Small sheet-metal shops want bent brackets and boxes made overnight without an operator. We build press brakes and sell complete bending cells from our catalogue. For these cells we need a six-axis robot arm with its own sheet gripper. It takes a blank from a stand, swings to the press, lays the blank on the die and follows the bend. It must exchange its gripper unattended, and must not be able to let go of it outside the tool rack. The air carries oil mist and metal dust, at 5 to 40 °C. The cell runs two shifts at about one part a minute. Customers have one fitter, so wear parts must be within reach.

We have a machine shop, sheet-metal shop, paint line and assembly hall. Regular suppliers cover mouldings, forgings, castings, extrusions, printed parts, gears, heat treatment, electronics and drives.

| Item | Target or limit |
|---|---|
| Volume | 150 a year |
| Load | 10 kg, tool and work together; 12, 14 and 7 N m on the fourth, fifth and sixth axes |
| Reach | at least 950 mm, column axis to wrist centre |
| Column swing | at least 300°; a half turn within 2 s |
| Repeatability | ±0.1 mm |
| Mass with gripper | at most 140 kg |
| Last 250 mm of forearm | at most 200 mm wide |
| Blanks | steel, 40 × 80 to 300 × 300 mm, up to 2.3 mm thick, 1.7 kg |
| Loss of power or air | arm and blank stay where they are |
| Wrist service | no sooner than every 10,000 h |
| Carriage under the arm | 400 mm wide; four M16 on a 260 mm square; two 12 mm dowels, 146 mm ahead of the column axis and 92 mm to each side |
| Tool face | ISO 9409-1-40-4-M6 |
| Supplies | cabinet with six 200 V servo amplifiers, 24 V and 5 V DC; air at 0.5 MPa |

The designer's answer:

**1. What loads the arm**

Ten kilograms weigh 98 N. The 12 N m limit on J4 therefore lets that weight sit 12/98 = 0.12 m off the forearm's axis. Moments, not kilograms, decide what may hang on the wrist. Two cases size the main axes: the arm stretched out level, and a half turn of the column in that pose.

**2. A short lower arm and a long forearm**

J2 stands 150 mm out from the column and 450 mm up. The lower arm is 305 mm. The forearm is 610 mm, with its axis 155 mm above J3. Reach is 150 + 305 + √(610² + 155²) = 1,084 mm.

Equal links would reach as far, but would carry the 24.5 kg elbow 162 mm further out. That adds 24.5 × 9.81 × 0.162 = 39 N m to J2, and puts the bulky elbow nearer the press. The price of my choice is a heavily loaded J3. The 155 mm offset leaves about 30 mm between the J3 motor's flange and the forearm drive's barrel.

A parallel linkage or a balancer could unload J2. Its drive carries the arm without either, so I leave them out.

**3. Reducers chosen for ±0.1 mm**

A planetary gearbox with 3 arcmin of play would move the wrist 1,084 × 0.00087 = 0.9 mm. J1 to J3 therefore get cycloidal reducers of about 121:1, and J4 to J6 strain wave units of 80:1. Their own bearings carry the links, so the lower arm needs only one side.

| Axis | Needs, N m | Continuous drive rating | Motor |
|---|---|---|---|
| J1 | 36 kg m² × 2.44 rad/s ÷ 0.25 s = 351 | 400 | 800 W |
| J2 | 160 + 47 kg × 9.81 × 0.305 + 15 ≈ 315 | 410 | 1,300 W |
| J3 | 98 N × (0.63 + 0.14) m = 75 for a load at J5's 14 N m limit; about 160 with the arm | 165 | 800 W |
| J4 | 12 | 35 | 200 W |
| J5 | 14, about 16 with the wrist | 17 | 100 W |
| J6 | 7 | 10 | 100 W |

Link masses and inertia are estimates, to be checked by weighing. J3 shares J1's motor. It is stronger than its reducer, so the controller limits its torque.

At 140°/s the J1 motor turns at 2,800 rpm. Its 800 W and 5.1 N m meet at 1,500 rpm, so full speed is for short moves.

**4. Joints that do not slip or crush the castings**

Six M12 screws hold each carrier of J1 and J2. At 45 kN each and a friction of 0.15 they hold 6 × 45 × 0.15 × 42 = 1,700 N m, against a peak of 1,020. Steel rings spread their load over the aluminium, and wear-steel plates do so under the six M10 of J3. There 40 kN a screw press the casting with 121 MPa. A356 bears 165 MPa in temper T6, which its drawing must name. Two diamond pins back up each joint.

Each main motor's pilot is finished in one set-up with the seat that centres its reducer, because the input gear has to run true. Polyurethane stops catch J1 to J3, and a cast web stops J5.

**5. Wires through six joints**

- **J1:** The motor and its gear fill the column's centre. The harness therefore rolls in a ring-shaped room round the reducer's column, 92 to 141 mm in radius, on polypropylene.
- **J2 and J3:** One smooth 40 mm sleeve passes both joints on the outside and runs through a tunnel in the lower arm. The cables lie loose in it.
- **J4:** A motor on the axis would block the wires. It sits beside them and drives a hollow tube by a 1:1 belt. The wrist wires lie in a still liner and twist 180° each way over 382 mm.
- **J5:** Two air hoses and six thin signal wires cross it outside, in a spiral sleeve.
- **J6:** A cable loop would have to take 720°. Six spring pins on gold tracks carry the signals instead, and air crosses between three glide rings.

**6. A forearm that fits beside the die**

Set across the forearm, each wrist motor would need 96 mm of body and 24 mm of shaft, 120 mm in all. Set lengthwise, the two 40 mm motors take 82 mm side by side, inside a casting 115 mm wide. Each then needs a mitre pair before its side belt. The 80:1 reducers divide the play of those gears. J5's motion also turns J6, which the controller corrects.

**7. A jaw that needs no air to hold**

An air-closed jaw drops the blank when pressure fails. Here a spring closes it with 19.5 mm × 14.5 N/mm = 283 N, and 0.5 MPa on a 36 mm piston opens it with 509 N. The spring reaches 428 N when open, so with the seal's friction the jaw does not open fully below about 0.45 MPa.

A small blank is held by the front teeth alone. With the thickest sheet that puts 316 N × 0.116 m = 36.7 N m on the two carriages, which are rated 63.8 N m together.

The changer is also spring-locked. Its air passes two valves in series. Neither opens without a permit that the cell gives while the tool sits in its rack.

**8. Making 150 a year**

- **Sand castings, then milled:** The base is iron, because none of the six axes has to move it. Turret, lower arm, elbow casing, forearm, wrist drum and four housings or covers are aluminium A356. Cores form the cable rooms.
- **Laser-cut sheet, bent where needed:** guards, boxes, brackets, jaw cheeks and clamp pieces.
- **Turned:** neck, shafts, drive tube, trunnion and tool flange.
- **Milled from plate or bar:** wrist gearboxes, swivel block, gripper body and jaws. The teeth are induction hardened.
- **Sintered nylon:** tube guard and brush block, whose small bridges and channels would not repay a mould.
- **Circuit boards:** encoder board, valve board, and the track disc with its hard gold rings.
- **Bought:** motors with brakes and absolute encoders, reducers, belts, pulleys, mitre gears, bearings, rails, valves, connectors and tool changer.

**9. Order of assembly and service**

1. Screw the J1 reducer to the base, lay the harness, add the turret and then the motor.
2. Fit the J2 reducer, its motor and the lower arm.
3. Build the elbow with J3 and screw it to the lower arm. Lay the arm harness.
4. Fit the J4 motor plate, guard, tube and reducer, then belt, liner and neck.
5. Build the wrist gearboxes on the bench, complete the forearm and screw it to the neck.
6. Fit swivel block and flange, covers, changer and gripper. The jaw spring and its cap go in last.

The wrist wires part at a plug under the rear cap, so the J4 belt can be changed there. The two encoder cells are changed one at a time, which keeps the turn counts.

**10. Check against the brief**

| Target | Verdict |
|---|---|
| Volume | processes suit 150 a year; not costed |
| 10 kg; 12, 14, 7 N m | to be tested; J4 and J6 within ratings by calculation. J3 and J5 are not shown: their 3% and 6% rest on estimated masses, and heavier links would need stronger drives |
| Reach | met, 1,084 mm |
| Swing | met, 340° |
| Half turn | to be tested; 180/140 + 0.25 = 1.5 s |
| One part a minute | to be timed at the press; two half turns take 3 s |
| Repeatability | to be tested |
| Mass | met, 122 kg |
| Forearm width | met, 169 mm over cover and screw heads |
| Blanks | to be tested; the points' bite on oily sheet is an estimate |
| Loss of power or air | the jaw spring needs no air; at full stretch J2's spring brake must hold 315/120 = 2.6 N m. Its rating must come from the supplier, and all brakes are to be tested there |
| Wrist service | to be tested; track wear is known only within a factor of several, and the lives of reducers and belts must be calculated |
| Carriage | met; foot 320 mm wide, holes as given |
| Tool face | met; four M6 on 40 mm, 25 mm recess, 6 mm dowel |
| Supplies | met; the jaw needs about 0.45 of the 0.5 MPa to open fully |
| Gripper exchange | to be tested; the permit valve keeps it locked outside the rack |
| Oil mist and dust, 5 to 40 °C | to be tested; belt and cable covers have no gaskets, and must get them if dust enters. Motor heat at 40 °C is still to be worked out |
| Wear parts within reach | partly met; belts and cells lie behind screwed covers, but the track disc needs the tool flange off, and the spring pins that wear with it are soldered to their cable. We therefore supply two ready-soldered spares, so that the fitter need not solder: flange, disc, lead and contact module are one, which the fitter screws on from the front and sets with the J6 gauge, and the brush block with its pins and cable, up to the plug at the valve board, is the other; each new disc costs a flange |

These weak spots stay open:

- At the far ends of J2 and J3 the outside bundle bends to a radius of about 40 mm, where 60 is usual. The sleeve must be lengthened into a wider loop, which will stand further off the arm.
- Near one end of J5 the air hoses bend to about 13 mm, where 20 is usual. Their run across the joint must be longer.
- The controller must bar those pairs of J2 and J3 angles at which elbow or forearm would meet the turret. The list of pairs is still to be drawn up.
- The closed glide rings have to be folded into their grooves. If they crease in a trial, the swivel block must be split there.

design.py (build123d, millimetres) builds the pieces and their assembly, and ends with product, the parts list, where each made piece names the folder of its shop programs. Its other words: bodies: what moves as one, the first standing still; joins: how the copies of a body hold; joints: a tree, each at 0 in the pose drawn; flexible: thin and springy; couples: gears, screws, belts and cables; springs: their two ends; order: each copy with the way it comes from, and how far; show: about six seconds of the product at work; stands: false if it is held, hung or bolted down; mounted: what a wall, door or bench holds; carries: the load of its use; yearly: how many are made in a year; spec: the ratings, loads, sizes and flows of such a product; drives: what moves each axis; tools: tool points with their payload; unit: two parts of one bought reducer or screw; harnesses: wires and cables with their ends, holds and runs, cut to length; tolerances: datums, sizes and fits that matter, by piece. Part 1 of 6:

FILE: design.py
"""Six-axis bending robot, 10 kg, with tool changer and sheet gripper.

Pieces are drawn in the frame of their link: x forward, y to the left, z up, the origin on the link's joint.
On a face across x a point is (y, z), across y it is (x, z), across z it is (x, y).
"""
import math
from dataclasses import dataclass
from functools import cache

from build123d import *


# Axes
SHOULDER = (150, 450)  # J2, out from J1 and above the foot
LOWER_ARM = 305
ELBOW_OFFSET = 155
FOREARM = 610
FLANGE_FACE = 100  # from the wrist centre
POSE = {"J1": -90, "J2": -11, "J3": 28, "J4": 0, "J5": 64, "J6": 0}  # from: along the track, lower arm upright, forearm level
# The buffers of J1 to J3 and the stop of J5 meet within 2 degrees past these ends, before the links do
RANGE = {"J1": (-170, 170), "J2": (-80, 130), "J3": (-152, 92), "J4": (-180, 180), "J5": (-135, 135), "J6": (-360, 360)}
# It is hoisted at J2 -45 and J3 45 by three M10 eyes, one on the turret's post and two in place of the J1 guard; its centre of mass then lies between them, under their plane
DRAFT = 1.5
STOCK = 3  # left on cast faces for machining
# Each ball bearing is tight on one ring only, and is pressed by that ring; its other ring slides
SEAT_688, SEAT_628, JOURNAL = 15.99, 23.99, 8.006  # tight: M6 and k5
LAY_SEAT, SEAT_6805, SEAT_6808, SLIP_JOURNAL = 16.01, 37.02, 52.02, 7.99  # sliding: G6 and g6
PILOT_PLAY = 0.02  # the middle of H7, for the pilots of the main reducers and motors
EYE, ROLL, WRIST = (0, LOWER_ARM), (0, ELBOW_OFFSET), (FOREARM, 0)  # J3, J4 and J5 on the links that carry them

# Main drives: 130 servo flange; J1 and J2 share one cycloid reducer
MOTOR_SQUARE, MOTOR_PILOT, MOTOR_PCD, MOTOR_FLANGE = 130, 110, 145, 12
MOTOR_SEAL, SEAL_DEPTH = 115.4, 1.5  # seat of a 110 x 2 O-ring round the pilot
MOTOR_SHAFT, MOTOR_SHAFT_LENGTH, GEAR_SCREW = 22, 45, 28
POWER_SOCKET, ENCODER_SOCKET, MOTOR_LUG = (20, 83, 45), (20, 83, 80), (31, 95, 55)  # on the terminal box; the lug is an M4 thread for a cable's hold
CASE_D, CASE_PCD, CARRIER_D, CARRIER_PCD, REDUCER_LENGTH = 160, 146, 126, 84, 54
CASE_ANGLES = [a + half for half in (0, -180) for a in (0, 12, 24, 42, 66, 90, 114, 138, 156, 168)]
MOTOR_TO_CARRIER, CARRIER_WEB, CLAMP_RING = 62, 32, 5
GREASE_R, GREASE_ANGLE = 50, -54  # the port in the reducer's far end
DOWEL_D, DOWEL_LENGTH, DOWEL_DEPTH = 8, 24, 13
J3_FLANGE_D, J3_FLANGE, J3_PILOT, J3_OUTPUT_D, J3_OUTPUT = 150, 18, 124, 105, 34
J3_PILOT_LENGTH, J3_PILOT_GAP = 24, 0.15  # the reducer seats on its flange alone; the O-ring in the end of its pilot bridges the gap
J3_BOLT_R, J3_BOLT_STEP, CLAMP_PLATE, CLAMP_PLATE_WIDE = 34.5, 34, 4, 22
STOP_PIN, BUFFER_D, BUFFER_LENGTH = 20, 32, 16  # hardened pins in polyurethane sleeves, on J1 and J3
PIN_OVERSIZE = 0.015  # m6; pins and dowels are set with retaining compound
GAUGE_D, GAUGE_DEPTH = 4, 5  # a two-pin gauge across each joint sets its encoder
CONDUIT_BORE, GLAND_BORE, POWER_CABLE, ENCODER_CABLE = 46, 8, 8, 4

# Base
FOOT, FOOT_HEIGHT, FOOT_HOLES = 320, 22, 260
BASE_D, BASE_TOP, BASE_FLOOR = 302, 165, 8
GUSSET_REACH, GUSSET_HALF = 178, 14
LOOP_ROOM, LOOP_R = (92, 141), 118  # the ring in which the harness rolls
LOOP_CORNER, LOOP_SHEET, LOOP_MAT_ENDS, BASE_RIB = 8, 1.5, (-112, 120), 20
LOOP_GAP, LOOP_NOTCH = 2.5, 7  # degrees from the middle of the rib to each end of the wall liner, and to its notch: room to grow warm in the cast wall
SEAL_TRACK, SEAL_TRACK_WIDE, SEAL_TRACK_DEPTH = 142, 20, 2  # milled under the turret for the dust lip
BOX_FACE, BOX_HALF, BOX_TOP = -250, 95, 140
PANEL, PANEL_MIDDLE = 4, 70
PANEL_SOCKETS = {"power": (-58, PANEL_MIDDLE), "encoder": (58, PANEL_MIDDLE)}
PANEL_WINDOW = (35, 65)  # Han 10 B cut-out
PANEL_IO, PANEL_AIR = (-16, 25), (16, 25)
EARTH_AT, PLATE_EARTH, EARTH_COLLAR, RING_TERMINAL = (-112, -40), (-58, 17), 8, 0.8  # the base's stud stands under its open top
ENCODER_BOARD, ENCODER_BOARD_AT, CELL_ROWS = (66, 80), (0, 82), (22, 3)
BOARD, BOARD_POST, BOARD_INSET = 1.6, 10, 4

# Turret
DISC_D, DISC_UNDER, DISC_TOP = 316, 168, 184
J1_MOTOR_SEAT = 205
J1_CARRIER = J1_MOTOR_SEAT - MOTOR_TO_CARRIER
J1_CASE = J1_CARRIER - REDUCER_LENGTH
POST_RIGHT, POST_LEFT, POST_RIM, POST_R, MOTOR_RECESS = -44, 22, 37, 92, 170  # the J2 motor sits behind the post's rim
J2_CARRIER = POST_LEFT - MOTOR_TO_CARRIER
J2_CASE = J2_CARRIER - REDUCER_LENGTH
J1_GEAR_FLOOR, J2_GEAR_FLOOR = J1_CARRIER + CARRIER_WEB, J2_CARRIER + CARRIER_WEB
POST = [(72, 176), (175, 176), (175, 258, 70), (228, 362, 150), (241, 431), (150, 450), (60, 432), (72, 370, 60)]
POST_ROUNDS, DISC_NOSE = (12, 5), [(80, -90), (92, -127, 6), (190, -66, 36), (190, 42, 30), (104, 117, 6), (80, 90)]
WELL_TOP, GEAR_BORE, GEAR_ROOM = 364, 60, 106
CARRIER_SEAT, MOTOR_SEAT = GEAR_BORE + PILOT_PLAY, MOTOR_PILOT + PILOT_PLAY  # they centre the carrier's spigot and the motor, and are finished in line from the motor's side
# The wall round the J1 motor: height, right, left, the end of the right wall, the front at the left, the radii there, and where it sweeps into the post; then the tip of its flare round the post's foot, and how far that stands out
TOWER = [(176, -140, 153, 62, 118, 120, 76, 166, 187, 17), (188, -130, 152, 60, 113, 105, 76, 152, 182, 10), (198, -122, 152, 59, 109, 90, 76, 139, 177, 4.5), (212, -111, 151, 59, 104, 72, 75, 126, 170, -1),
         (236, -103, 151, 60, 98, 54, 74, 115, 162, -4), (290, -100, 150, 61, 92, 46, 72, 108, 164, -5), (370, -97, 148, 62, 85, 40, 68, 104, 166, -5)]
STOP_RIB, STOP_RIB_FACE, STOP_RIB_ENDS, STOP_PAD = (96, 122), -70, (-127.5, -89.5), (15, 22, 6)  # under the hub, with a polyurethane pad on each end
GABLE = [(-70, 185), (-70, 262, 6), (-48, 288, 6), (16, 336, 8), (76, 286, 8), (78, 268, 8), (46, 204, 20), (24, 185, 8)]
GABLE_ROOM = [(-60, 196, 5), (-60, 258, 5), (-41, 280, 5), (16, 323, 5), (66, 281, 5), (67, 270, 5), (38, 210, 8), (20, 196, 5)]
GABLE_FACE, SIDE_COVER = -178, 4
GABLE_FLARE = [(-126, -1), (-113, 1.5), (-100, 5), (-88, 10), (-76, 16), (-58, 27)]  # where it runs into the wall: y, and how far it stands out
LUG_UNDER, LUG_TOP, LUG_COVE = 224, 238, [(-1, 26), (1.5, 16), (7, 7), (14, 2), (24, -4)]  # the right shipping lug; height over or under it, and how far the wall swells there
GABLE_STEP, GABLE_STEP_END = ((-34, 298), (9, 330)), -124
TURRET_MOUTH, TURRET_MOUTH_LEAN = (46, -145, 311), 40
HOUSING_TOP, HOUSING_WALL, LID = 266, 6, 2
HOUSING_SCREW_R, HOUSING_SCREW_ANGLES = 136, (138, 155)  # their threads come through the disc inside the dust lip
HOUSING = [(-72, -176, 8), (-161, -152, 8), (-161, -92, 6), (-201, -90, 8), (-229, -40, 110), (-229, 40, 110), (-201, 90, 8), (-161, 92, 6), (-161, 152, 8), (-72, 156, 8), (-72, 70, 40), (-84, 0, 90), (-72, -70, 40)]
GUARD = 2
J1_GUARD = dict(back=-50, front=20, right=-110, left=162, skirt=40)
J2_GUARD = dict(back=72, front=204, left=210, under=517, skirt=36, tab=(112, 172), top=570)

# Lower arm: along it, half width, outer face, inner face
BEAM = [(48, 56, -168, -70), (72, 56, -176, -70), (115, 56, -178, -70), (176, 54, -177, -74), (208, 54, -156, -91), (245, 58, -133, -95), (285, 64, -121, -95)]
BEAM_FOOT, WEB_HALF, WEB_TOE = 60, 45, 12  # the box ends in a step, and two webs run on to the hub
ARM_PARTING = -100
HUB_D, HUB_FACE, HUB_RIM = 176, -108, -46
EYE_D, EYE_FACE, EYE_FLOOR, EYE_RIM = 144, -124, -114, -88
TUNNEL_HALF, TUNNEL_FLOOR, TUNNEL_ROOF, BRIDGE = 36, -106, -170, (72, 160)
SADDLE_AT, SADDLE_THICK = (0, -139, 126), 10
J2_DOGS, J2_DOG = ((45, 1), (148, -1)), (110, 38)  # square blocks on the hub: the angle of the face that meets the pad, and the side that the block lies on; reach and width
J3_STOP_R, J3_DOGS = 98, (18, 102)

# Elbow
J3_SEAT, J3_MOTOR_SEAT = -58, 2
BARREL_R, CASING_BACK, CASING_LEFT, CASING_TOP, NOSE = 60, -44, 105, 231, 228
CAP_BACK, CAP_STEP, CAP_WALL = -81, -68, 4
SPOUT_SEAT, SPOUT_FACE = -62, -158
SPOUT_MOUTH, SPOUT_WAY = (128, -166, 132), (-0.45, -0.7, -0.55)
USER_SOCKET, USER_AIR = (108, 198), (152, 200)
J3_GLANDS = {16: (128, 44, 94.6), 12: (128, 68, 95.1)}  # thread: seat; one for the power cable, one for the encoder's
J4_PLATE_FACE, J4_PLATE = -16, 10
J4_MOTOR_AT, J4_MOTOR_LENGTH, J4_BELT = (63, ELBOW_OFFSET), 104, -35
J4_SLIDE, SLIDE_EAR = 6, (66, 38)
WRIST_SOCKET, WRIST_SOCKET_SIZE = (28, ELBOW_OFFSET - 40), (40, 9)
J4_OUTPUT, J4_INPUT = NOSE + 21, NOSE - 33.5
TUBE_SHOULDER = J4_PLATE_FACE - 2  # the tube's rear bearing floats in a through bore
TUBE_GUARD_D, TUBE_GUARD_BORE, TUBE_GUARD_END, TUBE_GUARD_EAR = 43, 38, 182, 4
GUARD_TIES, TIE_BRIDGE_R = ((140, -105, 90), (78, -58, 0)), 26  # along J4, angle round it, and turn of the bundle from J4
LINER_D, LINER_BORE, LINER_JOURNAL, SHORT_POST, LINER_BRACKET = 17, 14, 16, 16, 5
LINER_SHOULDER = J4_PLATE_FACE - J4_PLATE - SHORT_POST
LINER_BACK, LINER_TIP = LINER_SHOULDER - LINER_BRACKET, J4_OUTPUT + 12
BRIDGE_POST, WIRE_BRIDGE, WIRE_BRIDGE_EYE = 70, 3, (0, 12)
VALVE_BOX = dict(back=-29, front=92, right=-113, left=117)
BOX_FLOOR, BOX_POST, BOX_SHEET, BOX_WASHER = 3, 85, 1.5, (5.3, 10, 1)
BOX_NOTCHES, BOX_PORTS, BOX_TAB = (-3, 62), 257, 46
IO_BOARD, IO_BOARD_AT = (40, 84), (66, 20)
BRACKET = [(114, 52, 3), (114, -116, 8), (176, -184, 4), (195, -178, 3), (184, -118, 6), (162, -95, 6), (162, 52, 3)]
BRACKET_PLATE, HOOD_SHEET = 6, 3
HOOD_CORNER, HOOD_TURN = (247, -171, CASING_TOP), 11
HOOD_SIZE = dict(wide=60, high=148, deep=46, top=74)

# Forearm and wrist
NECK_END, NECK_FLANGE_D, NECK_FLOOR, NECK_BORE = 318, 122, 10, 66
ARM_HALF, ARM_RIGHT, ARM_LEFT, FORK_ROOT, FORK_HALF = 46, -55, 53, 505, 37
COVER_BACK, COVER_FACE = 331, -69
GUIDE_BACK, GUIDE_PLATE = 450, 8
LINE_COVER = dict(back=318, front=520, tongue=562, under=96, half=50, bevel=11, edge=64)
DRUM_D, DRUM_HALF, DRUM_NOSE, NOSE_SQUARE, NOSE_CORNER = 88, 35, 48, 62, 6
DRUM_PADS = ((128, 46, 24), (103, 45, 12))  # flats across the drum: angle from J6, height and width
SWIVEL_D, SWIVEL_END, SWIVEL_RINGS = 40, 87, (67.8, 74.2, 80.6)
SWIVEL_PORTS = [(a + b) / 2 for a, b in zip(SWIVEL_RINGS, SWIVEL_RINGS[1:])]
SEAL_GROOVE, AIR_GROOVE, GLIDE_RING = (SWIVEL_D + 4.9, 2.2), (SWIVEL_D + 3, 2.2), (SWIVEL_D + 2.4, 2)  # diameter and width
# Six signals cross J6 on gold tracks of a disc that turns with the flange; a spring pin in the swivel block runs on each
# The tracks are electroplated with hard gold on nickel, and are coated with contact grease as the flange goes on
TRACK_GOLD, TRACK_NICKEL = 2.5, 5  # um
TRACK_DISC_D, TRACK_DISC, TRACK_FACE = 61, 1, SWIVEL_END + 0.5
TRACKS, TRACK_WIDE, TRACK_PADS, PAD_PITCH = [22.3 + 1.4 * k for k in range(6)], 1.1, 27.5, 2.2
BRUSH_SEAT, BRUSH_HALF, BRUSH_EAR, BRUSH_LANES, BRUSH_PIN = 82.7, 10, 3, (-1.3, 6.5, -6.5, 1.3, 3.9, -3.9), (1.5, 4.5)
TRACK_BACK, TRACK_SHOULDER = TRACK_FACE + TRACK_DISC, 42
FLANGE_HEAD = TRACK_BACK + 0.6  # the disc lies on a shoulder inside its tracks, clear of the steel head
J5_STOP_R, J5_STOP_SIDE, J5_STOP_HALF = 49, -25, 6

# Wrist drive
BELT_PITCH, WRIST_PULLEY, WRIST_BELT, ROLL_PULLEY, ROLL_BELT = 3, 22, 113, 38, 80  # the J4 pulley passes through its bearing's seat
TAKE_UP = 1.2  # each way, for all three belts
MITRE_TEETH, MITRE_FRONT, MITRE_BACK, MITRE_SCREW = 20, 8.2, 21, 16
KEY, KEY_LENGTH, KEY_PROUD = 2, 8, 0.4  # DIN 6885; a key stands this share of its width out of the shaft
GEARBOX_MIDDLE, MOTOR_SIDE, LAY_Z, BELT_SIDE = -3, 21, -10, 55
LAY_X = FOREARM - math.sqrt(((WRIST_BELT - WRIST_PULLEY) * BELT_PITCH / 2) ** 2 - LAY_Z**2)
GEARBOX_BACK, GEARBOX_FRONT, GEARBOX_INNER, GEARBOX_OUTER, GEARBOX_HALF = -32, 16, 0.1 - MOTOR_SIDE, 27.5, 21  # from the apex of its gears
TAIL_BEARING, LAY_BEARING = 0.5, MOTOR_SIDE + MITRE_BACK  # along a lay shaft, from the middle
WRIST_MOTOR_LENGTH = 96
END_SOCKETS, SOCKET_HIGH = ((-5, 6), (8, 6)), 3  # power and encoder, on the J4 motor's rear end
TOP_SOCKETS, TOP_SOCKET_MOUTH = ((26, -6), (25, 7)), 44  # on top of the wrist motors, in reach under the belt cover
J5_SEAT, J5_OUTPUT, J6_OUTPUT = -45, -21, 62
DRUM_DOWELS, DRUM_PILOT = [(0, -19), (0, 19)], 10
NIPPLE_SEAT, NIPPLE_THREAD, J5_FLANGE_R = 44.9, 5.5, 39  # the tip stays 0.4 off the reducer and squeezes its 1.5 O-ring by 23%
TRUNNION_BEARING, TRUNNION_END = 38, 46
FLANGE_D, FLANGE_PCD, FLANGE_RECESS = 50, 40, 25  # ISO 9409-1-40-4-M6

# Gripper, along J6
CHANGER_SQUARE, CHANGER_SPLIT, CHANGER_END, ADAPTER_END = 52, 117, 133, 141
MODULE_LONG, MODULE_HALF, MODULE_HIGH, MODULE_COVER = 14, 15, 9, (14, 2)  # the contact modules on the changer's front, and the covers of its spare seats
CHANGER_PORT = (125, -8)
BODY_END, BODY_BACK, BODY_HALF, JAW_TIP = 191, -30, 27, 292
JAW_FACE, FIXED_JAW, FIXED_JAW_HALF, JAW_GAP, JAW_STROKE = 22, 8, 29, 3, 10
# The spring shuts the jaw with 280 N and has 425 N when it is open; air at 0.5 MPa opens it with 509 N. Without air or 24 V it keeps the blank
CYLINDER, CYLINDER_BORE, CYLINDER_RELIEF, CYLINDER_FLOOR, CYLINDER_PORT = (166, 0), 36, 37.4, 19.5, 17.5
PISTON_LENGTH, PISTON_GROOVE = 17, (4, 32.7, 2.6)  # the groove's middle from the crown, its root and width
MAGNET_BORE, MAGNET_D, MAGNET_WIDE, MAGNET_STEP = 27, 35, 4, 4.2  # the ring that works both jaw sensors is glued on a step at the piston's back, clear of the finger
PISTON_BACK = CYLINDER_FLOOR - 0.5 - JAW_GAP - PISTON_LENGTH
FINGER, FINGER_HALF, SEAT_RIM, SEAT_HIGH = 6, 6, 1.5, 5
SPRING_D, SPRING_WIRE, SPRING_COILS, SPRING_SHUT, SPRING_FREE = 34, 3.6, 6.2, 34, 53.5
SPRING_SEAT = PISTON_BACK - FINGER - SEAT_RIM
SPRING_FLOOR = SPRING_SEAT + JAW_GAP - SPRING_SHUT
SPRING_CAP, SPRING_CAP_FACE = (42, 46), SPRING_FLOOR - 3
RAIL_SIDE, RAIL_PITCH, RAIL_HIGH, RAIL_SINK = 16.5, 20, 6.5, 3.5  # miniature profile rails, size 9
CARRIAGE_LENGTH, CARRIAGE_CAP, CARRIAGE_HOLES, CARRIAGE_PLAY = 50, 4.8, (26, 15), 0.5  # extra-long carriages bear the moment of a blank in the front teeth
RAIL_LENGTH, CARRIAGE_AT = CARRIAGE_LENGTH + JAW_STROKE + 2 * CARRIAGE_PLAY, JAW_FACE - JAW_GAP - CARRIAGE_PLAY - CARRIAGE_LENGTH / 2  # the rails start at the fixed jaw
CARRIER_BACK = BODY_END + 10
CARRIER_FRONT, CARRIER_EDGE, ROOT_EDGE = CARRIER_BACK + 7, -26, -16
MOVING_JAW, MOVING_JAW_HALF, CHEEK = 10, 16, 3
CHEEK_DOWELS_AT, CHEEK_DOWEL_D, CHEEK_DOWEL_LENGTH = 214, 4, 10
RACK_BAR, RACK_BAR_AT, RACK_POSTS = (20, 62, 5), 211.5, (213, 23.5)
RACK_SEAT = CARRIER_EDGE + JAW_GAP - JAW_STROKE  # the bar stops the open jaw
TOOTH_PITCH, TOOTH_TIP, TOOTH_ROWS = 4, 0.1, ((230, 8), (282, 4))  # place and width in pitches of two rows of four points, which bite through the oil and keep a blank from turning
TOOTH_DEPTH, JAW_HEEL, JAW_TOE = (TOOTH_PITCH - TOOTH_TIP) / 2, TOOTH_ROWS[0][0] - TOOTH_PITCH / 2, TOOTH_ROWS[1][0] + TOOTH_PITCH / 2
JAW_SENSORS, SENSOR_EAR = {"OPENED": (164, 0), "EMPTY": (176, 16)}, (19, 2)  # a blank is held while neither is on
GRIPPER_KG = 1.7  # its rating: the cell's largest blank, 300 x 300 x 2.3

CLEARANCE = {3: 3.4, 4: 4.5, 5: 5.5, 6: 6.6, 8: 9, 10: 11, 12: 13.5}
PITCH = {3: 0.5, 4: 0.7, 5: 0.8, 6: 1, 8: 1.25, 10: 1.5, 12: 1.75, 16: 1.5}
CAP_HEAD = {3: (5.5, 2.5), 4: (7, 3), 5: (8.5, 4), 6: (10, 5), 8: (13, 6), 10: (16, 8), 12: (18, 10)}
BUTTON_HEAD = {3: (5.7, 2), 4: (7.6, 2.5), 5: (9.5, 3), 6: (10.5, 4), 10: (17.5, 6)}
NUT = {5: (8, 4.7), 10: (16, 8.4)}
BONDED_SEAL = {4: (4.5, 7, 1), 6: (6.7, 10, 1), 8: (8.7, 13, 1), 10: (10.7, 16, 1.5)}
BEND_K = 0.38
CUT = Mode.SUBTRACT

BASE = Rot(0, 0, -POSE["J1"])
TURRET = Location()
LOWER = Pos(SHOULDER[0], 0, SHOULDER[1]) * Rot(0, POSE["J2"], 0)
ELBOW = LOWER * Pos(0, 0, LOWER_ARM) * Rot(0, POSE["J3"], 0)
FORE = ELBOW * Pos(0, 0, ELBOW_OFFSET)
DRUM = FORE * Pos(FOREARM, 0, 0) * Rot(0, POSE["J5"], 0)
HOOD = ELBOW * Pos(HOOD_CORNER) * Rot(0, 0, HOOD_TURN)
FRAME = {"base": BASE, "turret": TURRET, "lower arm": LOWER, "elbow": ELBOW, "forearm": FORE, "drum": DRUM, "flange": DRUM, "jaw": DRUM}


# ---------------------------------------------------------------- sketches and features

def spot(axis, level, at=(0, 0)):
    u, v = at[:2]
    return Vector(*{"x": (level, u, v), "y": (u, level, v), "z": (u, v, level)}[axis])


def plane(axis, level, way=1, at=(0, 0)):
    """The work plane across an axis; way is the side that it looks to."""
    return Plane(spot(axis, level, at), x_dir=spot(axis, 0, (1, 0)), z_dir=spot(axis, way))


def seat(axis, level, way=1, at=(0, 0), turn=0):
    return plane(axis, level, way, at).location * Rot(0, 0, turn)


def polar(r, angle, at=(0, 0)):
    return at[0] + r * math.cos(math.radians(angle)), at[1] + r * math.sin(math.radians(angle))


def ring(pcd, count, at=(0, 0), start=0):
    return [polar(pcd / 2, start + 360 * k / count, at) for k in range(count)]


def grid(us, vs):
    return [(u, v) for u in us for v in vs]


def rect(u0, u1, v0, v1, r=0):
    return [(u0, v0, r), (u1, v0, r), (u1, v1, r), (u0, v1, r)]


def square(wide, high=None, r=0, at=(0, 0)):
    high = high or wide
    return rect(at[0] - wide / 2, at[0] + wide / 2, at[1] - high / 2, at[1] + high / 2, r)


def octagon(wide, corner):
    a, b = wide / 2, wide / 2 - corner
    return [(a, -b), (a, b), (b, a), (-b, a), (-a, b), (-a, -b), (-b, -a), (b, -a)]


def bar(a, b, wide, r):
    """A strip round the line from a to b, which runs half its width past both."""
    angle = math.degrees(math.atan2(b[1] - a[1], b[0] - a[0]))
    return [(*polar(wide / math.sqrt(2), angle + turn, end), r) for end, turn in ((a, 135), (a, 225), (b, -45), (b, 45))]


def sector(inner, outer, low, high, start, end):
    """Part of a ring about z, counter-clockwise from one angle to another."""
    return Rot(0, 0, start) * Solid.revolve(outline(rect(inner, outer, low, high), "y"), end - start, Axis.Z)


def outline(corners, axis="z", level=0):
    """The face inside corners (u, v) or (u, v, radius)."""
    points, bends = [spot(axis, level, c) for c in corners], []
    for k, here in enumerate(points):
        r = corners[k][2] if len(corners[k]) > 2 else 0
        back, on = (points[k - 1] - here).normalized(), (points[(k + 1) % len(points)] - here).normalized()
        half = math.radians(back.get_angle(on)) / 2
        bends.append((here + back * (r / math.tan(half)), here + (back + on).normalized() * (r / math.sin(half) - r), here + on * (r / math.tan(half))) if r else (here,))
    edges = []
    for last, bend in zip(bends[-1:] + bends, bends):
        if (bend[0] - last[-1]).length > 1e-6:
            edges.append(Edge.make_line(last[-1], bend[0]))
        if len(bend) > 1:
            edges.append(Edge.make_three_point_arc(*bend))
    return Face(Wire(edges))


def sense(corners):
    """1 if the corners run counter-clockwise, else -1."""
    return 1 if sum(a[0] * b[1] - a[1] * b[0] for a, b in zip(corners, corners[1:] + corners[:1])) > 0 else -1


def inset(corners, by):
    """The same corners, moved inward."""
    points = [Vector(*c[:2]) for c in corners]
    turn, moved = sense(corners), []
    for k, here in enumerate(points):
        a, b = (here - points[k - 1]).normalized(), (points[(k + 1) % len(points)] - here).normalized()
        new = here + Vector(-a.Y - b.Y, a.X + b.X) * (turn * by / (1 + a.dot(b)))
        moved.append((new.X, new.Y, max(corners[k][2] - by * math.copysign(1, turn * a.cross(b).Z), 4)))
    return moved


def slab(axis, start, end, corners, draft=0, edge=0):
    """An outline extruded from start to end. Its walls lean in by draft and its far edge is rounded."""
    home = plane(axis, start, math.copysign(1, end - start))
    flip = home.y_dir.dot(spot(axis, 0, (0, 1)))
    corners = [(c[0], flip * c[1], *c[2:]) for c in corners]
    with BuildPart() as part:
        extrude(outline(corners[::sense(corners)]), abs(end - start), taper=draft)
        if edge:
            fillet(part.faces().sort_by(Axis.Z)[-1].edges(), edge)
    return home.location * part.solid()


def both(axis, parting, ends, corners, edge=0):
    """An outline drawn to both sides of a casting's parting."""
    return [slab(axis, parting, end, corners, DRAFT, edge) for end in ends]


def turned(axis, profile, at=(0, 0)):
    """Corners (radius, level) or (radius, level, fillet), revolved."""
    with BuildPart() as part:
        revolve(outline(profile, "y"), Axis.Z)
    return seat(axis, 0, 1, at) * part.solid()


def disc(axis, start, end, d, at=(0, 0), draft=0, edge=0):
    far = d / 2 - abs(end - start) * math.tan(math.radians(draft))
    return turned(axis, [(0, start), (d / 2, start), (far, end, edge), (0, end)], at)


def tube(start, end, bore, d):
    return turned("z", [(bore / 2, start), (d / 2, start), (d / 2, end), (bore / 2, end)])


def rod(at, way, start, end, d, edge=0):
    return Plane(at, z_dir=way).location * disc("z", start, end, d, edge=edge)


def even(rows, count):
    """Rows at even steps, on curves through the given ones that never overshoot them."""
    rates = [[(v - u) / (b[0] - a[0]) for u, v in zip(a, b)] for a, b in zip(rows, rows[1:])]
    slopes = [rates[0], *([2 * p * q / (p + q) if p * q > 0 else 0 for p, q in zip(a, b)] for a, b in zip(rates, rates[1:])), rates[-1]]
    for i in range(count):
        x = rows[0][0] + i * (rows[-1][0] - rows[0][0]) / (count - 1)
        k = max(j for j in range(len(rows) - 1) if rows[j][0] <= x)
        h = rows[k + 1][0] - rows[k][0]
        t = (x - rows[k][0]) / h
        yield [(1 + 2 * t) * (1 - t) ** 2 * a + t * (1 - t) ** 2 * h * p + t * t * (3 - 2 * t) * b + t * t * (t - 1) * h * q for a, b, p, q in zip(rows[k], rows[k + 1], slopes[k], slopes[k + 1])]


@dataclass
class Flat:
    """A machined face at a level, looking to way; all within corners, up to high above it, is cut away."""
    axis: str
    level: float
    way: int
    corners: list
    high: float = 2 * STOCK

    def cut(self):
        return slab(self.axis, self.level, self.level + self.way * self.high, self.corners)


@dataclass
class Bore:
    """A stepped bore from a face at a level: steps are (diameter, level of its floor). The mouth has a lead-in."""
    axis: str
    level: float
    way: int
    at: tuple
    steps: list
    lead: float = 0.5

    def cut(self):
        r, top = self.steps[0][0] / 2 + self.lead, self.level - self.way * self.lead
        profile = [(0, self.level + self.way * 0.2), (r + 0.2, self.level + self.way * 0.2)] if self.lead else [(0, top)]
        for d, floor in self.steps:
            profile += [(d / 2, top), (d / 2, floor)]
            top = floor
        return turned(self.axis, profile + [(0, top)], self.at)


@dataclass
class Holes:
    """Through, blind, sunk, reamed or tapped holes from a face at a level. A tapped hole is drilled two pitches past its depth."""
    axis: str
    level: float
    way: int
    points: list
    d: float
    depth: float
    kind: str = "through"
    frame: Location = None
    fine: float = 0
    countersink: float = 0

    def __post_init__(self):
        self.pitch = self.fine or PITCH.get(self.d)
        self.places = [(Location() if self.frame is None else self.frame) * seat(self.axis, self.level, self.way, p) for p in self.points]

    def cut(self):
        mouth = [(self.countersink / 2, 0), (self.d / 2, (self.d - self.countersink) / 2)] if self.countersink else [(self.d / 2, 0)]
        profile = [(0, 0), *mouth, (self.d / 2, -self.depth)]
        if self.kind == "tapped":
            core = (self.d - self.pitch) / 2
            profile += [(core, -self.depth), (core, -self.depth - 2 * self.pitch)]
        hole = turned("z", profile + [(0, profile[-1][1])])
        return [place * hole for place in self.places]


def radial(axis, level, angle, at=(0, 0)):
    """A frame on a joint's axis, whose z points outward at an angle."""
    return Plane(spot(axis, level, at), x_dir=spot(axis, 1), z_dir=spot(axis, 0, polar(1, angle))).location


def gauge_hole(frame, r):
    return Holes("z", r, 1, [(0, 0)], GAUGE_D, GAUGE_DEPTH, "reamed", frame)


def grease_way(frame, r, inner):
    """A way from radius r in to a gear room, and the thread of its M10 x 1 plug."""
    return [Holes("z", r, 1, [(0, 0)], 10, 11, "tapped", frame, fine=1), Holes("z", r - 12, 1, [(0, 0)], 9, r - 12 - inner, "blind", frame)]


@dataclass
class Serration:
    """Crossed 90 degree grooves that leave rows of points on a jaw's face, which lies across y."""
    level: float
    way: int

    def lines(self):
        along = [((x + side * TOOTH_PITCH / 2, -count * TOOTH_PITCH / 2 - 1), (x + side * TOOTH_PITCH / 2, count * TOOTH_PITCH / 2 + 1)) for x, count in TOOTH_ROWS for side in (-1, 1)]
        return along + [((x - TOOTH_PITCH / 2, z), (x + TOOTH_PITCH / 2, z)) for x, count in TOOTH_ROWS for z in (TOOTH_PITCH * (k - count / 2) for k in range(count + 1))]

    def reliefs(self, half):
        """What is milled away between the rows, beside them and in the middle of the rear one, on a jaw of that half width."""
        (rear, _), (front, _), floor = *TOOTH_ROWS, self.level - self.way * TOOTH_PITCH / 2
        beside = [square(16, 18, 3.5, (x + TOOTH_PITCH / 2, side * (count * TOOTH_PITCH / 2 + 9))) for x, count in TOOTH_ROWS for side in (-1, 1) if count * TOOTH_PITCH / 2 < half]
        return [Flat("y", floor, self.way, corners, TOOTH_PITCH / 2) for corners in (rect(rear + TOOTH_PITCH / 2, front - TOOTH_PITCH / 2, -half - 8, half + 8, 6.5), square(4 * TOOTH_PITCH, r=3.5, at=(rear + TOOTH_PITCH / 2, 0)), *beside)]

    def cut(self):
        vee = [(0, -TOOTH_DEPTH), (TOOTH_DEPTH, 0), (TOOTH_DEPTH, 1), (-TOOTH_DEPTH, 1), (-TOOTH_DEPTH, 0)]
        ends = [(spot("y", self.level, a), spot("y", self.level, b)) for a, b in self.lines()]
        return [Plane(a, x_dir=b - a, z_dir=spot("y", self.way)).location * slab("x", 0, (b - a).length, vee) for a, b in ends]


@dataclass
class Dowels:
    """Two dowels at a joint whose middle lies at a level. They are pressed into one piece; the other has a hole for the first and a slot for the second."""
    axis: str
    level: float
    points: list
    d: int = 4
    length: int = 10

    def holes(self, way, level, depth):
        return Holes(self.axis, level, way, self.points, self.d, depth, "reamed")

    def seats(self, way, level):
        (a, b), depth = self.points, self.length / 2 - abs(level - self.level) + 0.5
        slot = square(self.d + (a[0] != b[0]), self.d + (a[1] != b[1]), self.d / 2, b)
        return [Flat(self.axis, level - way * depth, way, slot, depth + 0.5), Holes(self.axis, level, way, [a], self.d, depth, "reamed")]

    def places(self):
        return [DRUM * seat(self.axis, self.level - self.length / 2, 1, p) for p in self.points]


def keyway(shaft, level):
    """The seat of a key on the +x side of a shaft along z."""
    return Flat("x", shaft / 2 - KEY * (1 - KEY_PROUD), 1, square(KEY, KEY_LENGTH, KEY / 2, (0, level)), KEY)


def shaft_key(shaft, level, wide=KEY, long=KEY_LENGTH):
    top = shaft / 2 + wide * KEY_PROUD
    return slab("x", top - wide, top, square(wide, long, wide / 2, (0, level)))


SCREWED = []


@dataclass(eq=False)
class Screws:
    """A screwed joint: heads, or their sealing washers, bear at level and look to way, and grip is what they clamp. All go in with medium threadlocker."""
    body: str
    kind: str
    d: int
    length: int
    axis: str
    level: float
    way: int
    points: list
    grip: float
    frame: Location = None
    washer: float = 0

    def __post_init__(self):
        self.frame = FRAME[self.body] if self.frame is None else self.frame
        self.button, self.painted = self.kind in ("Button", "Bright"), self.kind == "Painted"
        self.piece = f"{self.kind} screw M{self.d}x{self.length}"
        first = sum(len(s.points) for s in SCREWED if s.piece == self.piece)
        self.copies = [f"{self.piece}-{first + k + 1}" for k in range(len(self.points))]
        self.places = [self.frame * seat(self.axis, self.level + self.way * self.washer, self.way, p) for p in self.points]
        SCREWED.append(self)

    def clear(self):
        return Holes(self.axis, self.level, self.way, self.points, CLEARANCE[self.d], self.grip)

    def clear_from_seat(self):
        return Holes(self.axis, self.level - self.way * self.grip, -self.way, self.points, CLEARANCE[self.d], self.grip)

    def sunk(self, deep, d=None):
        return Holes(self.axis, self.level + self.way * deep, self.way, self.points, d or CAP_HEAD[self.d][0] + 1, deep, "sunk")

    def slots(self, travel, sunk=0):
        """In place of clear and sunk, where the joint slides along the first coordinate to tension a belt."""
        slot = lambda p, wide: square(wide + 2 * travel, wide, wide / 2, p)
        heads = [Flat(self.axis, self.level, self.way, slot(p, CAP_HEAD[self.d][0] + 1), sunk) for p in self.points if sunk]
        return heads + [Flat(self.axis, self.level - self.way * (self.grip + 0.5), self.way, slot(p, CLEARANCE[self.d]), self.grip + 1) for p in self.points]

    def tapped(self, depth=None):
        depth = depth or math.ceil(self.length - self.grip + 1.5 * PITCH[self.d])
        return Holes(self.axis, self.level - self.way * self.grip, self.way, self.points, self.d, depth, "tapped")

    def within(self, place, holes):
        """Its holes for a piece that has an origin of its own, at place."""
        return [place.inverse() * self.frame * hole for hole in holes.cut()]

    def threads(self, place):
        ends = [[list((place.inverse() * p * Pos(0, 0, -self.washer - z)).position) for z in (self.grip, self.grip + self.tapped().depth)] for p in self.places]
        return [{"male": False, "d": self.d, "pitch": PITCH[self.d], "from": a, "to": b} for a, b in ends]


def machine(*sides):
    """Cuts the features of each side out of the piece that is being built."""
    for features in sides:
        for feature in features:
            if not isinstance(feature, Holes):
                add(feature.cut(), mode=CUT)
    add([hole for features in sides for feature in features if isinstance(feature, Holes) for hole in feature.cut()], mode=CUT)


def blend(part, r, points):
    """Rounds the inside corners that run through the points, one after the other."""
    for at in points:
        fillet(min(part.edges(), key=lambda edge: (edge @ 0.5 - Vector(at)).length), r)


def setback(angle, t):
    """From the outside corner of a bend to its line in the flat; the inner radius is one thickness."""
    return 2 * t * math.tan(math.radians(abs(angle)) / 2) - math.radians(abs(angle)) * (1 + BEND_K) * t / 2


@dataclass
class Blank:
    """A piece of sheet in the flat, on a plane. Holes are (point, diameter). Bends are (from, to, angle), outer ones first; the flange lies to the right of each line."""
    home: Plane
    t: float
    corners: list
    holes: list = ()
    windows: list = ()
    bends: list = ()

    def flat(self):
        with BuildPart() as part:
            extrude(outline(self.corners), self.t, dir=(0, 0, 1))
            for at, d in self.holes:
                with Locations(at):
                    Hole(d / 2)
            for window in self.windows:
                extrude(outline(window), self.t, dir=(0, 0, 1), mode=CUT)
        return part.solid()

    def folded(self):
        rest, flanges = self.flat(), []
        for a, b, angle in self.bends:
            a, b, zone = Vector(*a), Vector(*b), math.radians(abs(angle)) * (1 + BEND_K) * self.t
            line, long = Plane(a, x_dir=b - a, z_dir=(0, 0, 1)), (b - a).length
            hinge = Axis((0, zone / 2, 2 * self.t if angle > 0 else -self.t), (-math.copysign(1, angle), 0, 0))
            past = lambda y: line.location * slab("z", -1, self.t + 1, rect(-0.01, long + 0.01, -200, y))
            riding = [f for f in flanges if line.to_local_coords(f[0]).Y < 0]
            flanges = [f for f in flanges if line.to_local_coords(f[0]).Y >= 0]
            for solid in [(rest & past(-zone / 2)).solid(), *(f[1] for f in riding)]:
                flanges.append(((a + b) / 2, line.location * (Pos(0, zone) * line.location.inverse() * solid).rotate(hinge, abs(angle))))
            flanges.append(((a + b) / 2, line.location * Solid.revolve(outline(rect(0, long, 0, self.t), "y", zone / 2), abs(angle), hinge)))
            rest = (rest - past(zone / 2)).solid()
        return self.home.location * (rest.fuse(*(f[1] for f in flanges), tol=1e-4).solid() if flanges else rest)


def clear_holes(*joints):
    return [(p, CLEARANCE[s.d]) for s in joints for p in s.points]


def board_holes(size, at=(0, 0)):
    return [c[:2] for c in square(size[0] - 2 * BOARD_INSET, size[1] - 2 * BOARD_INSET, at=at)]


def clip_reach(d):
    """From the middle of a P-clip to its screw."""
    return d / 2 + 6


# ---------------------------------------------------------------- screwed joints

LOOP_CLIP, BRANCH_CLIP, HOSE_CLIP, CLIP_BAND, CLIP_POST = 22, 16, 9, 1.5, 32
BASE_CLIP_ANGLE, TURRET_CLIP_ANGLE, LOOP_CLIP_HOLES = 128, 153, (-5, 5)  # two screws keep each loop clip from swivelling
TIE_MOUNT, TIE_MOUNT_FLOOR = 7, 2
FLOOR_TOP = CASING_TOP + BOX_FLOOR
BOX_POSTS = grid((VALVE_BOX["back"] + 13, VALVE_BOX["front"] - 13), (VALVE_BOX["right"] + 13, VALVE_BOX["left"] - 13))
GUIDE_FACE = ARM_LEFT + GUIDE_PLATE
REAR_POSTS, FRONT_POSTS, REAR_POST_SEAT = grid((349,), (-29, 29)), grid((500,), (-29, 29)), 56

J1_CASE_SCREWS = Screws("base", "Cap", 8, 30, "z", J1_CASE - 16, -1, [polar(CASE_PCD / 2, a) for a in CASE_ANGLES], 16)
BASE_CLIP_SCREWS = Screws("base", "Cap", 4, 8, "z", BASE_FLOOR + CLIP_BAND, 1, [polar(x, BASE_CLIP_ANGLE + 90, polar(LOOP_R - clip_reach(LOOP_CLIP), BASE_CLIP_ANGLE)) for x in LOOP_CLIP_HOLES], CLIP_BAND)
MAT_SCREWS = Screws("base", "Button", 4, 8, "z", BASE_FLOOR + LOOP_SHEET, 1, [polar(LOOP_ROOM[0] + 11, a) for a in (-106, -33, 41, 114)], LOOP_SHEET)
PANEL_SCREWS = Screws("base", "Painted", 4, 10, "x", BOX_FACE - PANEL, -1, grid((-86, 86), (14, PANEL_MIDDLE, 126)), PANEL)
SOCKET_SCREWS = Screws("base", "Cap", 4, 8, "x", BOX_FACE - PANEL - 4, -1, [c[:2] for at in PANEL_SOCKETS.values() for c in square(32, 83, at=at)], 4)
ENCODER_BOARD_SCREWS = Screws("base", "Cap", 3, 6, "x", BOX_FACE + BOARD_POST + BOARD, 1, board_holes(ENCODER_BOARD, ENCODER_BOARD_AT), BOARD)
J1_CARRIER_SCREWS = Screws("turret", "Cap", 12, 55, "z", J1_GEAR_FLOOR + CLAMP_RING, 1, ring(CARRIER_PCD, 6), CARRIER_WEB + CLAMP_RING)
J1_MOTOR_SCREWS = Screws("turret", "Cap", 8, 25, "z", J1_MOTOR_SEAT + MOTOR_FLANGE, 1, ring(MOTOR_PCD, 4, start=45), MOTOR_FLANGE)
J2_CARRIER_SCREWS = Screws("turret", "Cap", 12, 55, "y", J2_GEAR_FLOOR + CLAMP_RING, 1, ring(CARRIER_PCD, 6, SHOULDER), CARRIER_WEB + CLAMP_RING)
J2_MOTOR_SCREWS = Screws("turret", "Cap", 8, 25, "y", POST_LEFT + MOTOR_FLANGE, 1, ring(MOTOR_PCD, 4, SHOULDER, 45), MOTOR_FLANGE)
TURRET_CLIP_SCREWS = Screws("turret", "Cap", 4, 8, "z", DISC_UNDER - CLIP_BAND, -1, [polar(x, TURRET_CLIP_ANGLE + 90, polar(LOOP_R - clip_reach(LOOP_CLIP), TURRET_CLIP_ANGLE)) for x in LOOP_CLIP_HOLES], CLIP_BAND)
TIE_MOUNT_SCREW = Screws("turret", "Button", 4, 8, "y", MOTOR_LUG[1] + TIE_MOUNT_FLOOR, 1, [(MOTOR_LUG[0], J1_MOTOR_SEAT + MOTOR_LUG[2])], TIE_MOUNT_FLOOR)

HOUSING_SCREWS = Screws("turret", "Cap", 6, 16, "z", DISC_TOP + HOUSING_WALL, 1, [polar(HOUSING_SCREW_R, side * a) for a in HOUSING_SCREW_ANGLES for side in (-1, 1)], HOUSING_WALL)
BRANCH_CLIP_SCREW = Screws("turret", "Cap", 4, 8, "z", HOUSING_SCREWS.level + CLIP_POST + CLIP_BAND, 1, [(-186, 14)], CLIP_BAND)
LID_SCREWS = Screws("turret", "Painted", 4, 10, "z", HOUSING_TOP + LID, 1, [(-219, 0), *grid((-194,), (-80, 80)), *grid((-151,), (-143, -100, 100, 143)), (-82, -92), (-82, 144)], LID)
HOUSING_SIDES = [Plane((*a[:2], DISC_TOP - 2), x_dir=(b[0] - a[0], b[1] - a[1], 0), z_dir=(b[1] - a[1], a[0] - b[0], 0)).location * Rot(-1.1, 0, 0) for a, b in (HOUSING[1::-1], HOUSING[9:7:-1])]
HOUSING_SIDE_SCREWS = [Screws("turret", "Painted", 4, 8, "z", 0, 1, grid((along,), (14, 62)), 0, side) for side, along in zip(HOUSING_SIDES, (8, 79))]  # they blank the threads for a user's cable clamps
SIDE_COVER_SCREWS = Screws("turret", "Painted", 5, 12, "y", GABLE_FACE - SIDE_COVER, -1, [(15, 323), (67, 278), (-61, 257), (-61, 195), (22, 197)], SIDE_COVER)
SIDE_COVER_PLUG = Screws("turret", "Painted", 10, 16, "y", GABLE_FACE - SIDE_COVER, -1, [(-19, 283)], SIDE_COVER)
J1_GUARD_SCREWS = Screws("turret", "Button", 10, 20, "z", WELL_TOP + GUARD, 1, [(-4, -96), (-4, 148)], GUARD)  # in the threads of the rear lifting eyes
J2_GUARD_SCREWS = Screws("turret", "Button", 5, 12, "y", POST_LEFT + GUARD, 1, grid((136, 162), (533,)), GUARD)
J2_CASE_SCREWS = Screws("lower arm", "Painted", 8, 25, "y", HUB_FACE + 2, -1, [polar(CASE_PCD / 2, a) for a in CASE_ANGLES if not 30 < a < 150], J2_CASE - HUB_FACE - 2)  # the beam covers five holes
J2_GREASE_PLUG = Screws("lower arm", "Painted", 8, 12, "y", HUB_FACE + 2, -1, [polar(GREASE_R, GREASE_ANGLE)], 0, washer=1)
J3_OUTPUT_SCREWS = Screws("lower arm", "Painted", 10, 35, "y", EYE_FLOOR + 1, -1, [polar(J3_BOLT_R, side + k * J3_BOLT_STEP, EYE) for side in (0, 180) for k in (-1, 0, 1)], J3_SEAT - J3_OUTPUT - EYE_FLOOR - 1, washer=1.5)
J3_GREASE_PLUG = Screws("lower arm", "Painted", 6, 12, "y", EYE_FLOOR + 2, -1, [polar(38, 100, EYE)], 0, washer=1)
SADDLE_SCREWS = Screws("lower arm", "Painted", 5, 16, "y", TUNNEL_ROOF - 7, -1, grid((-29, 29), SADDLE_AT[2:]), 7)
J3_CASE_SCREWS = Screws("elbow", "Painted", 6, 30, "y", J3_SEAT - J3_FLANGE, -1, ring(137, 16, start=11.25), J3_FLANGE)
J3_MOTOR_SCREWS = Screws("elbow", "Cap", 8, 25, "y", J3_MOTOR_SEAT + MOTOR_FLANGE, 1, ring(MOTOR_PCD, 4, start=45), MOTOR_FLANGE)
J4_CASE_SCREWS = Screws("elbow", "Painted", 4, 16, "x", NOSE + 9, 1, ring(102, 12, ROLL), 9)
J4_PLATE_SCREWS = Screws("elbow", "Cap", 4, 16, "x", J4_PLATE_FACE - J4_PLATE, -1, [(y, ELBOW_OFFSET + z) for y, z in ((-32, 33), (-32, -33), (83, 44), (83, -44))], J4_PLATE)
J4_MOTOR_SCREWS = Screws("elbow", "Cap", 5, 12, "x", J4_PLATE_FACE + J4_SLIDE + 7, 1, ring(70, 4, J4_MOTOR_AT, 45), 7)
J4_SLIDE_SCREWS = Screws("elbow", "Cap", 5, 16, "x", J4_PLATE_FACE - J4_PLATE, -1, [(SLIDE_EAR[0], ELBOW_OFFSET + side * SLIDE_EAR[1]) for side in (1, -1)], J4_PLATE)
WRIST_SOCKET_SCREWS = Screws("elbow", "Cap", 3, 10, "x", J4_PLATE_FACE - J4_PLATE - 3, -1, ring(WRIST_SOCKET_SIZE[0] + 10, 2, WRIST_SOCKET), 3)
LINER_SCREWS = Screws("elbow", "Cap", 4, 12, "x", LINER_BACK, -1, ring(52, 2, ROLL, 90), LINER_BRACKET)
TUBE_GUARD_SCREWS = Screws("elbow", "Cap", 4, 12, "x", J4_PLATE_FACE + TUBE_GUARD_EAR, 1, [polar(28, a, ROLL) for a in (-40, 60, 180)], TUBE_GUARD_EAR)
DRIVE_TUBE_SCREWS = Screws("J4 input", "Cap", 3, 10, "x", J4_INPUT - 6, -1, ring(35.5, 6, ROLL), 6, ELBOW)
CAP_SCREWS = Screws("elbow", "Painted", 4, 16, "x", CASING_BACK - 8, -1, [(y, ELBOW_OFFSET + z) for y, z in ((-32, 56), (-52, -39), (70, 65), (109, -28))], 8)
SPOUT_SCREWS = Screws("elbow", "Painted", 5, 16, "y", SPOUT_SEAT - 7, -1, grid((82, 188), (128, 200)), 7)
FLOOR_SCREWS = Screws("elbow", "Button", 5, 12, "z", FLOOR_TOP, 1, grid((-8, 70), (-30, 48)), BOX_FLOOR)
MANIFOLD_SCREWS = Screws("elbow", "Cap", 3, 8, "z", FLOOR_TOP + 4, 1, grid((38,), (-12, 32)), 4)
IO_BOARD_SCREWS = Screws("elbow", "Cap", 3, 6, "z", FLOOR_TOP + BOARD_POST + BOARD, 1, board_holes(IO_BOARD, IO_BOARD_AT), BOARD)
BOX_SCREWS = Screws("elbow", "Button", 5, 12, "z", FLOOR_TOP + BOX_POST + BOX_SHEET + BOX_WASHER[2], 1, BOX_POSTS, BOX_SHEET + BOX_WASHER[2])
POST_SCREWS = Screws("elbow", "Button", 5, 12, "z", CASING_TOP, -1, BOX_POSTS, BOX_FLOOR)
BRACKET_SCREWS = Screws("elbow", "Button", 5, 16, "z", CASING_TOP + BRACKET_PLATE, 1, grid((132,), (-27, 40)), BRACKET_PLATE)
HOOD_SCREWS = Screws("elbow", "Button", 5, 16, "z", BRACKET_PLATE, 1, grid((-64,), (20, 46)), BRACKET_PLATE + HOOD_SHEET, HOOD)
SWITCH_SCREWS = Screws("elbow", "Button", 3, 10, "y", HOOD_SIZE["wide"], 1, grid((-22,), (-110, -90)), HOOD_SHEET, HOOD)
CASING_CLIP_SCREW = Screws("elbow", "Button", 4, 8, "y", CASING_LEFT + CLIP_BAND, 1, [(124, 132)], CLIP_BAND)
NECK_SCREWS = Screws("forearm", "Cap", 4, 16, "x", J4_OUTPUT + NECK_FLOOR, 1, ring(57, 12), NECK_FLOOR)
WIRE_BRIDGE_SCREWS = Screws("forearm", "Button", 4, 8, "x", NECK_SCREWS.level + BRIDGE_POST + WIRE_BRIDGE, 1, ring(34, 2), WIRE_BRIDGE)
FOREARM_SCREWS = Screws("forearm", "Painted", 5, 20, "x", NECK_END + 11, 1, [polar(54, s * a) for s in (1, -1) for a in (58, 79, 101, 122)], 11)
GEARBOX_SCREWS = Screws("forearm", "Cap", 4, 16, "z", LAY_Z - GEARBOX_HALF - 9, -1, grid((LAY_X - 12, LAY_X + 9), [GEARBOX_MIDDLE + side * (MOTOR_SIDE + y) for side in (-1, 1) for y in (-15, 20)]), 9)  # four to each gearbox
WRIST_MOTORS = [(GEARBOX_MIDDLE + side * MOTOR_SIDE, LAY_Z) for side in (-1, 1)]
WRIST_MOTOR_SCREWS = Screws("forearm", "Cap", 4, 12, "x", LAY_X + GEARBOX_BACK - 5, -1, [p for at in WRIST_MOTORS for p in ring(46, 2, at, 45)], 5)
J5_CASE_SCREWS = Screws("forearm", "Cap", 3, 12, "y", J5_SEAT - 6, -1, ring(70, 8, WRIST, 22.5), 6)
BELT_COVER_SCREWS = Screws("forearm", "Painted", 3, 10, "y", ARM_RIGHT - 4, -1, [*grid((347, 420, 512, 565), (-41, 41)), *(polar(43, a, WRIST) for a in (-22, 22))], 4)
GUIDE_SCREWS = Screws("forearm", "Cap", 4, 12, "y", ARM_LEFT + 3.5, 1, grid((584,), (-37, 37)), 3.5)
GUIDE_EDGE_SCREWS = Screws("forearm", "Button", 4, 16, "y", GUIDE_FACE, 1, grid((512,), (-39, 39)), GUIDE_PLATE)
LINE_COVER_SCREWS = Screws("forearm", "Button", 4, 8, "y", LINE_COVER["under"] + GUARD, 1, REAR_POSTS + FRONT_POSTS, GUARD)
ROOT_CLIP_SCREW = Screws("forearm", "Button", 4, 8, "y", GUIDE_FACE + CLIP_BAND, 1, [(352, clip_reach(HOSE_CLIP))], CLIP_BAND)
GUIDE_CLIP_SCREW = Screws("forearm", "Button", 4, 8, "y", GUIDE_FACE + CLIP_BAND, 1, [(510, 14)], CLIP_BAND)
J5_OUTPUT_SCREWS = Screws("drum", "Cap", 4, 12, "y", J5_OUTPUT + 5, 1, ring(18, 6), 5)
TRUNNION_SCREWS = Screws("drum", "Button", 3, 16, "y", TRUNNION_END, 1, ring(33, 4, start=45), TRUNNION_END - DRUM_HALF)
DRUM_PLUGS = Screws("drum", "Painted", 4, 8, "z", DRUM_D / 2 - 2, 1, grid((0,), (-10, 10)), 0, washer=1)
J6_CASE_SCREWS = Screws("drum", "Cap", 3, 12, "x", DRUM_NOSE + 6, 1, ring(52, 8, start=22.5), 6)
SWIVEL_SCREWS = Screws("drum", "Cap", 4, 40, "x", SWIVEL_END - 7, 1, grid((-24.5, 24.5), (-24.5, 24.5)), SWIVEL_END - 7 - DRUM_NOSE)
BRUSH_SCREWS = Screws("drum", "Cap", 3, 8, "y", NOSE_SQUARE / 2 + BRUSH_EAR, 1, grid((SWIVEL_END - 4,), (-15, 15)), BRUSH_EAR)
J6_OUTPUT_SCREWS = Screws("flange", "Cap", 4, 16, "x", J6_OUTPUT + 10, 1, ring(17, 6), 10)
CHANGER_SCREWS = Screws("flange", "Cap", 6, 16, "x", FLANGE_FACE + 10, 1, ring(FLANGE_PCD, 4, start=45), 10)
MODULE_MIDDLES = [CHANGER_SPLIT + side * MODULE_LONG / 2 for side in (-1, 1)]
MODULE_SCREWS = [Screws("flange", "Cap", 3, 10, "z", CHANGER_SQUARE / 2 + 6, 1, grid((x,), (-11, 11)), 6) for x in MODULE_MIDDLES]
COVER_SCREWS = [Screws("flange", "Button", 3, 6, "y", -CHANGER_SQUARE / 2 - MODULE_COVER[1], -1, grid((x - 3.5, x + 3.5), (0,)), MODULE_COVER[1]) for x in MODULE_MIDDLES]
ADAPTER_SCREWS = Screws("flange", "Cap", 4, 10, "x", ADAPTER_END - 4.5, 1, grid((-21.5, 21.5), (-6, 6)), ADAPTER_END - 4.5 - CHANGER_END)
BODY_SCREWS = Screws("flange", "Cap", 4, 50, "x", BODY_END - 7, 1, grid((-13, 6), (-22, 22)), BODY_END - 7 - ADAPTER_END)
RAIL_MIDDLE = (BODY_BACK + JAW_FACE) / 2
RAIL_SCREWS = Screws("flange", "Cap", 3, 8, "x", BODY_END + RAIL_HIGH - RAIL_SINK, 1, grid([RAIL_MIDDLE + k * RAIL_PITCH for k in (-1, 0, 1)], (-RAIL_SIDE, RAIL_SIDE)), RAIL_HIGH - RAIL_SINK)
SPRING_CAP_SCREWS = Screws("flange", "Cap", 4, 16, "y", SPRING_CAP_FACE + 4.5, -1, [c[:2] for c in square(30, 35, at=CYLINDER)], BODY_BACK - SPRING_CAP_FACE - 4.5)
FIXED_JAW_SCREWS = Screws("flange", "Cap", 4, 12, "y", JAW_FACE + 3.5, 1, grid((147,), (-13, 13)) + grid((186,), (-10, 10)), 3.5)
RACK_SCREWS = Screws("flange", "Button", 4, 12, "y", RACK_SEAT - RACK_BAR[2], -1, grid(RACK_POSTS[:1], (-RACK_POSTS[1], RACK_POSTS[1])), RACK_BAR[2])
SENSOR_SCREWS = Screws("flange", "Button", 3, 6, "z", BODY_HALF + SENSOR_EAR[1], 1, [(x, y - SENSOR_EAR[0]) for x, y in JAW_SENSORS.values()], SENSOR_EAR[1])
PISTON_SCREW = Screws("jaw", "Cap", 5, 20, "y", PISTON_BACK - FINGER - SEAT_HIGH, -1, [CYLINDER], FINGER + SEAT_HIGH)
CARRIAGE_SCREWS = Screws("jaw", "Cap", 3, 6, "x", CARRIER_BACK + 3.5, 1, [c[:2] for side in (-1, 1) for c in square(*CARRIAGE_HOLES, at=(CARRIAGE_AT, side * RAIL_SIDE))], 3.5)
ROOT_SCREWS = Screws("jaw", "Cap", 4, 35, "x", JAW_HEEL, 1, grid((-11, 5), (0,)), JAW_HEEL - CARRIER_BACK)  # through the root and the carrier into the drive finger
CHEEK_ROOT, CHEEK_JAW, CHEEK_SPACER = grid((222,), (-10, 4)), grid((240, 274), (13,)), (256, -15)
CHEEK_SCREWS = [Screws("jaw", "Bright", 4, 10, "z", side * (MOVING_JAW_HALF + CHEEK), side, [*CHEEK_ROOT, *CHEEK_JAW, CHEEK_SPACER], CHEEK) for side in (1, -1)]
# One pair of dowels passes through the adapter from the changer into the body, and one locates the fixed jaw
CHANGER_DOWELS = Dowels("x", (CHANGER_END + ADAPTER_END) / 2, grid((0,), (-16, 16)), length=20)
FIXED_JAW_DOWELS = Dowels("y", JAW_FACE, grid((154,), (-22, 22)))
# Two dowels, flush with each cheek, carry the jaw's moment into the root; cheeks and root are screwed up, reamed together and kept as a set
CHEEK_DOWELS = [Holes("z", side * MOVING_JAW_HALF, side, [(CHEEK_DOWELS_AT, y) for _, y in CHEEK_ROOT], CHEEK_DOWEL_D, CHEEK_DOWEL_LENGTH - CHEEK + 0.5, "reamed") for side in (1, -1)]


def washers(joint):
    first = sum(len(s.points) for s in SCREWED[:SCREWED.index(joint)] if s.washer and s.d == joint.d)
    return [f"Sealing washer M{joint.d}-{first + k + 1}" for k in range(len(joint.points)) if joint.washer]


# ---------------------------------------------------------------- stop pins, dowels and grease ways of the main axes

J1_STOP = Holes("z", BOX_TOP + 10, 1, [(-176, 0)], STOP_PIN, 24, "reamed")
J3_STOP = Holes("y", -82, 1, [polar(J3_STOP_R, -90, EYE)], STOP_PIN, 24, "reamed")
J1_DOWELS = Holes("z", J1_CARRIER, -1, ring(CARRIER_PCD, 2, start=90), DOWEL_D, DOWEL_DEPTH, "reamed")
J2_DOWELS = Holes("y", J2_CARRIER, -1, ring(CARRIER_PCD, 2, SHOULDER, 90), DOWEL_D, DOWEL_DEPTH, "reamed")
J3_DOWELS = Holes("y", J3_SEAT - J3_OUTPUT, 1, ring(76, 2, EYE, 60), DOWEL_D, DOWEL_DEPTH, "reamed")
# Grease goes in at each reducer's far end, and the old grease leaves on the motor's side
J1_INLET_ANGLE = 180 - GREASE_ANGLE
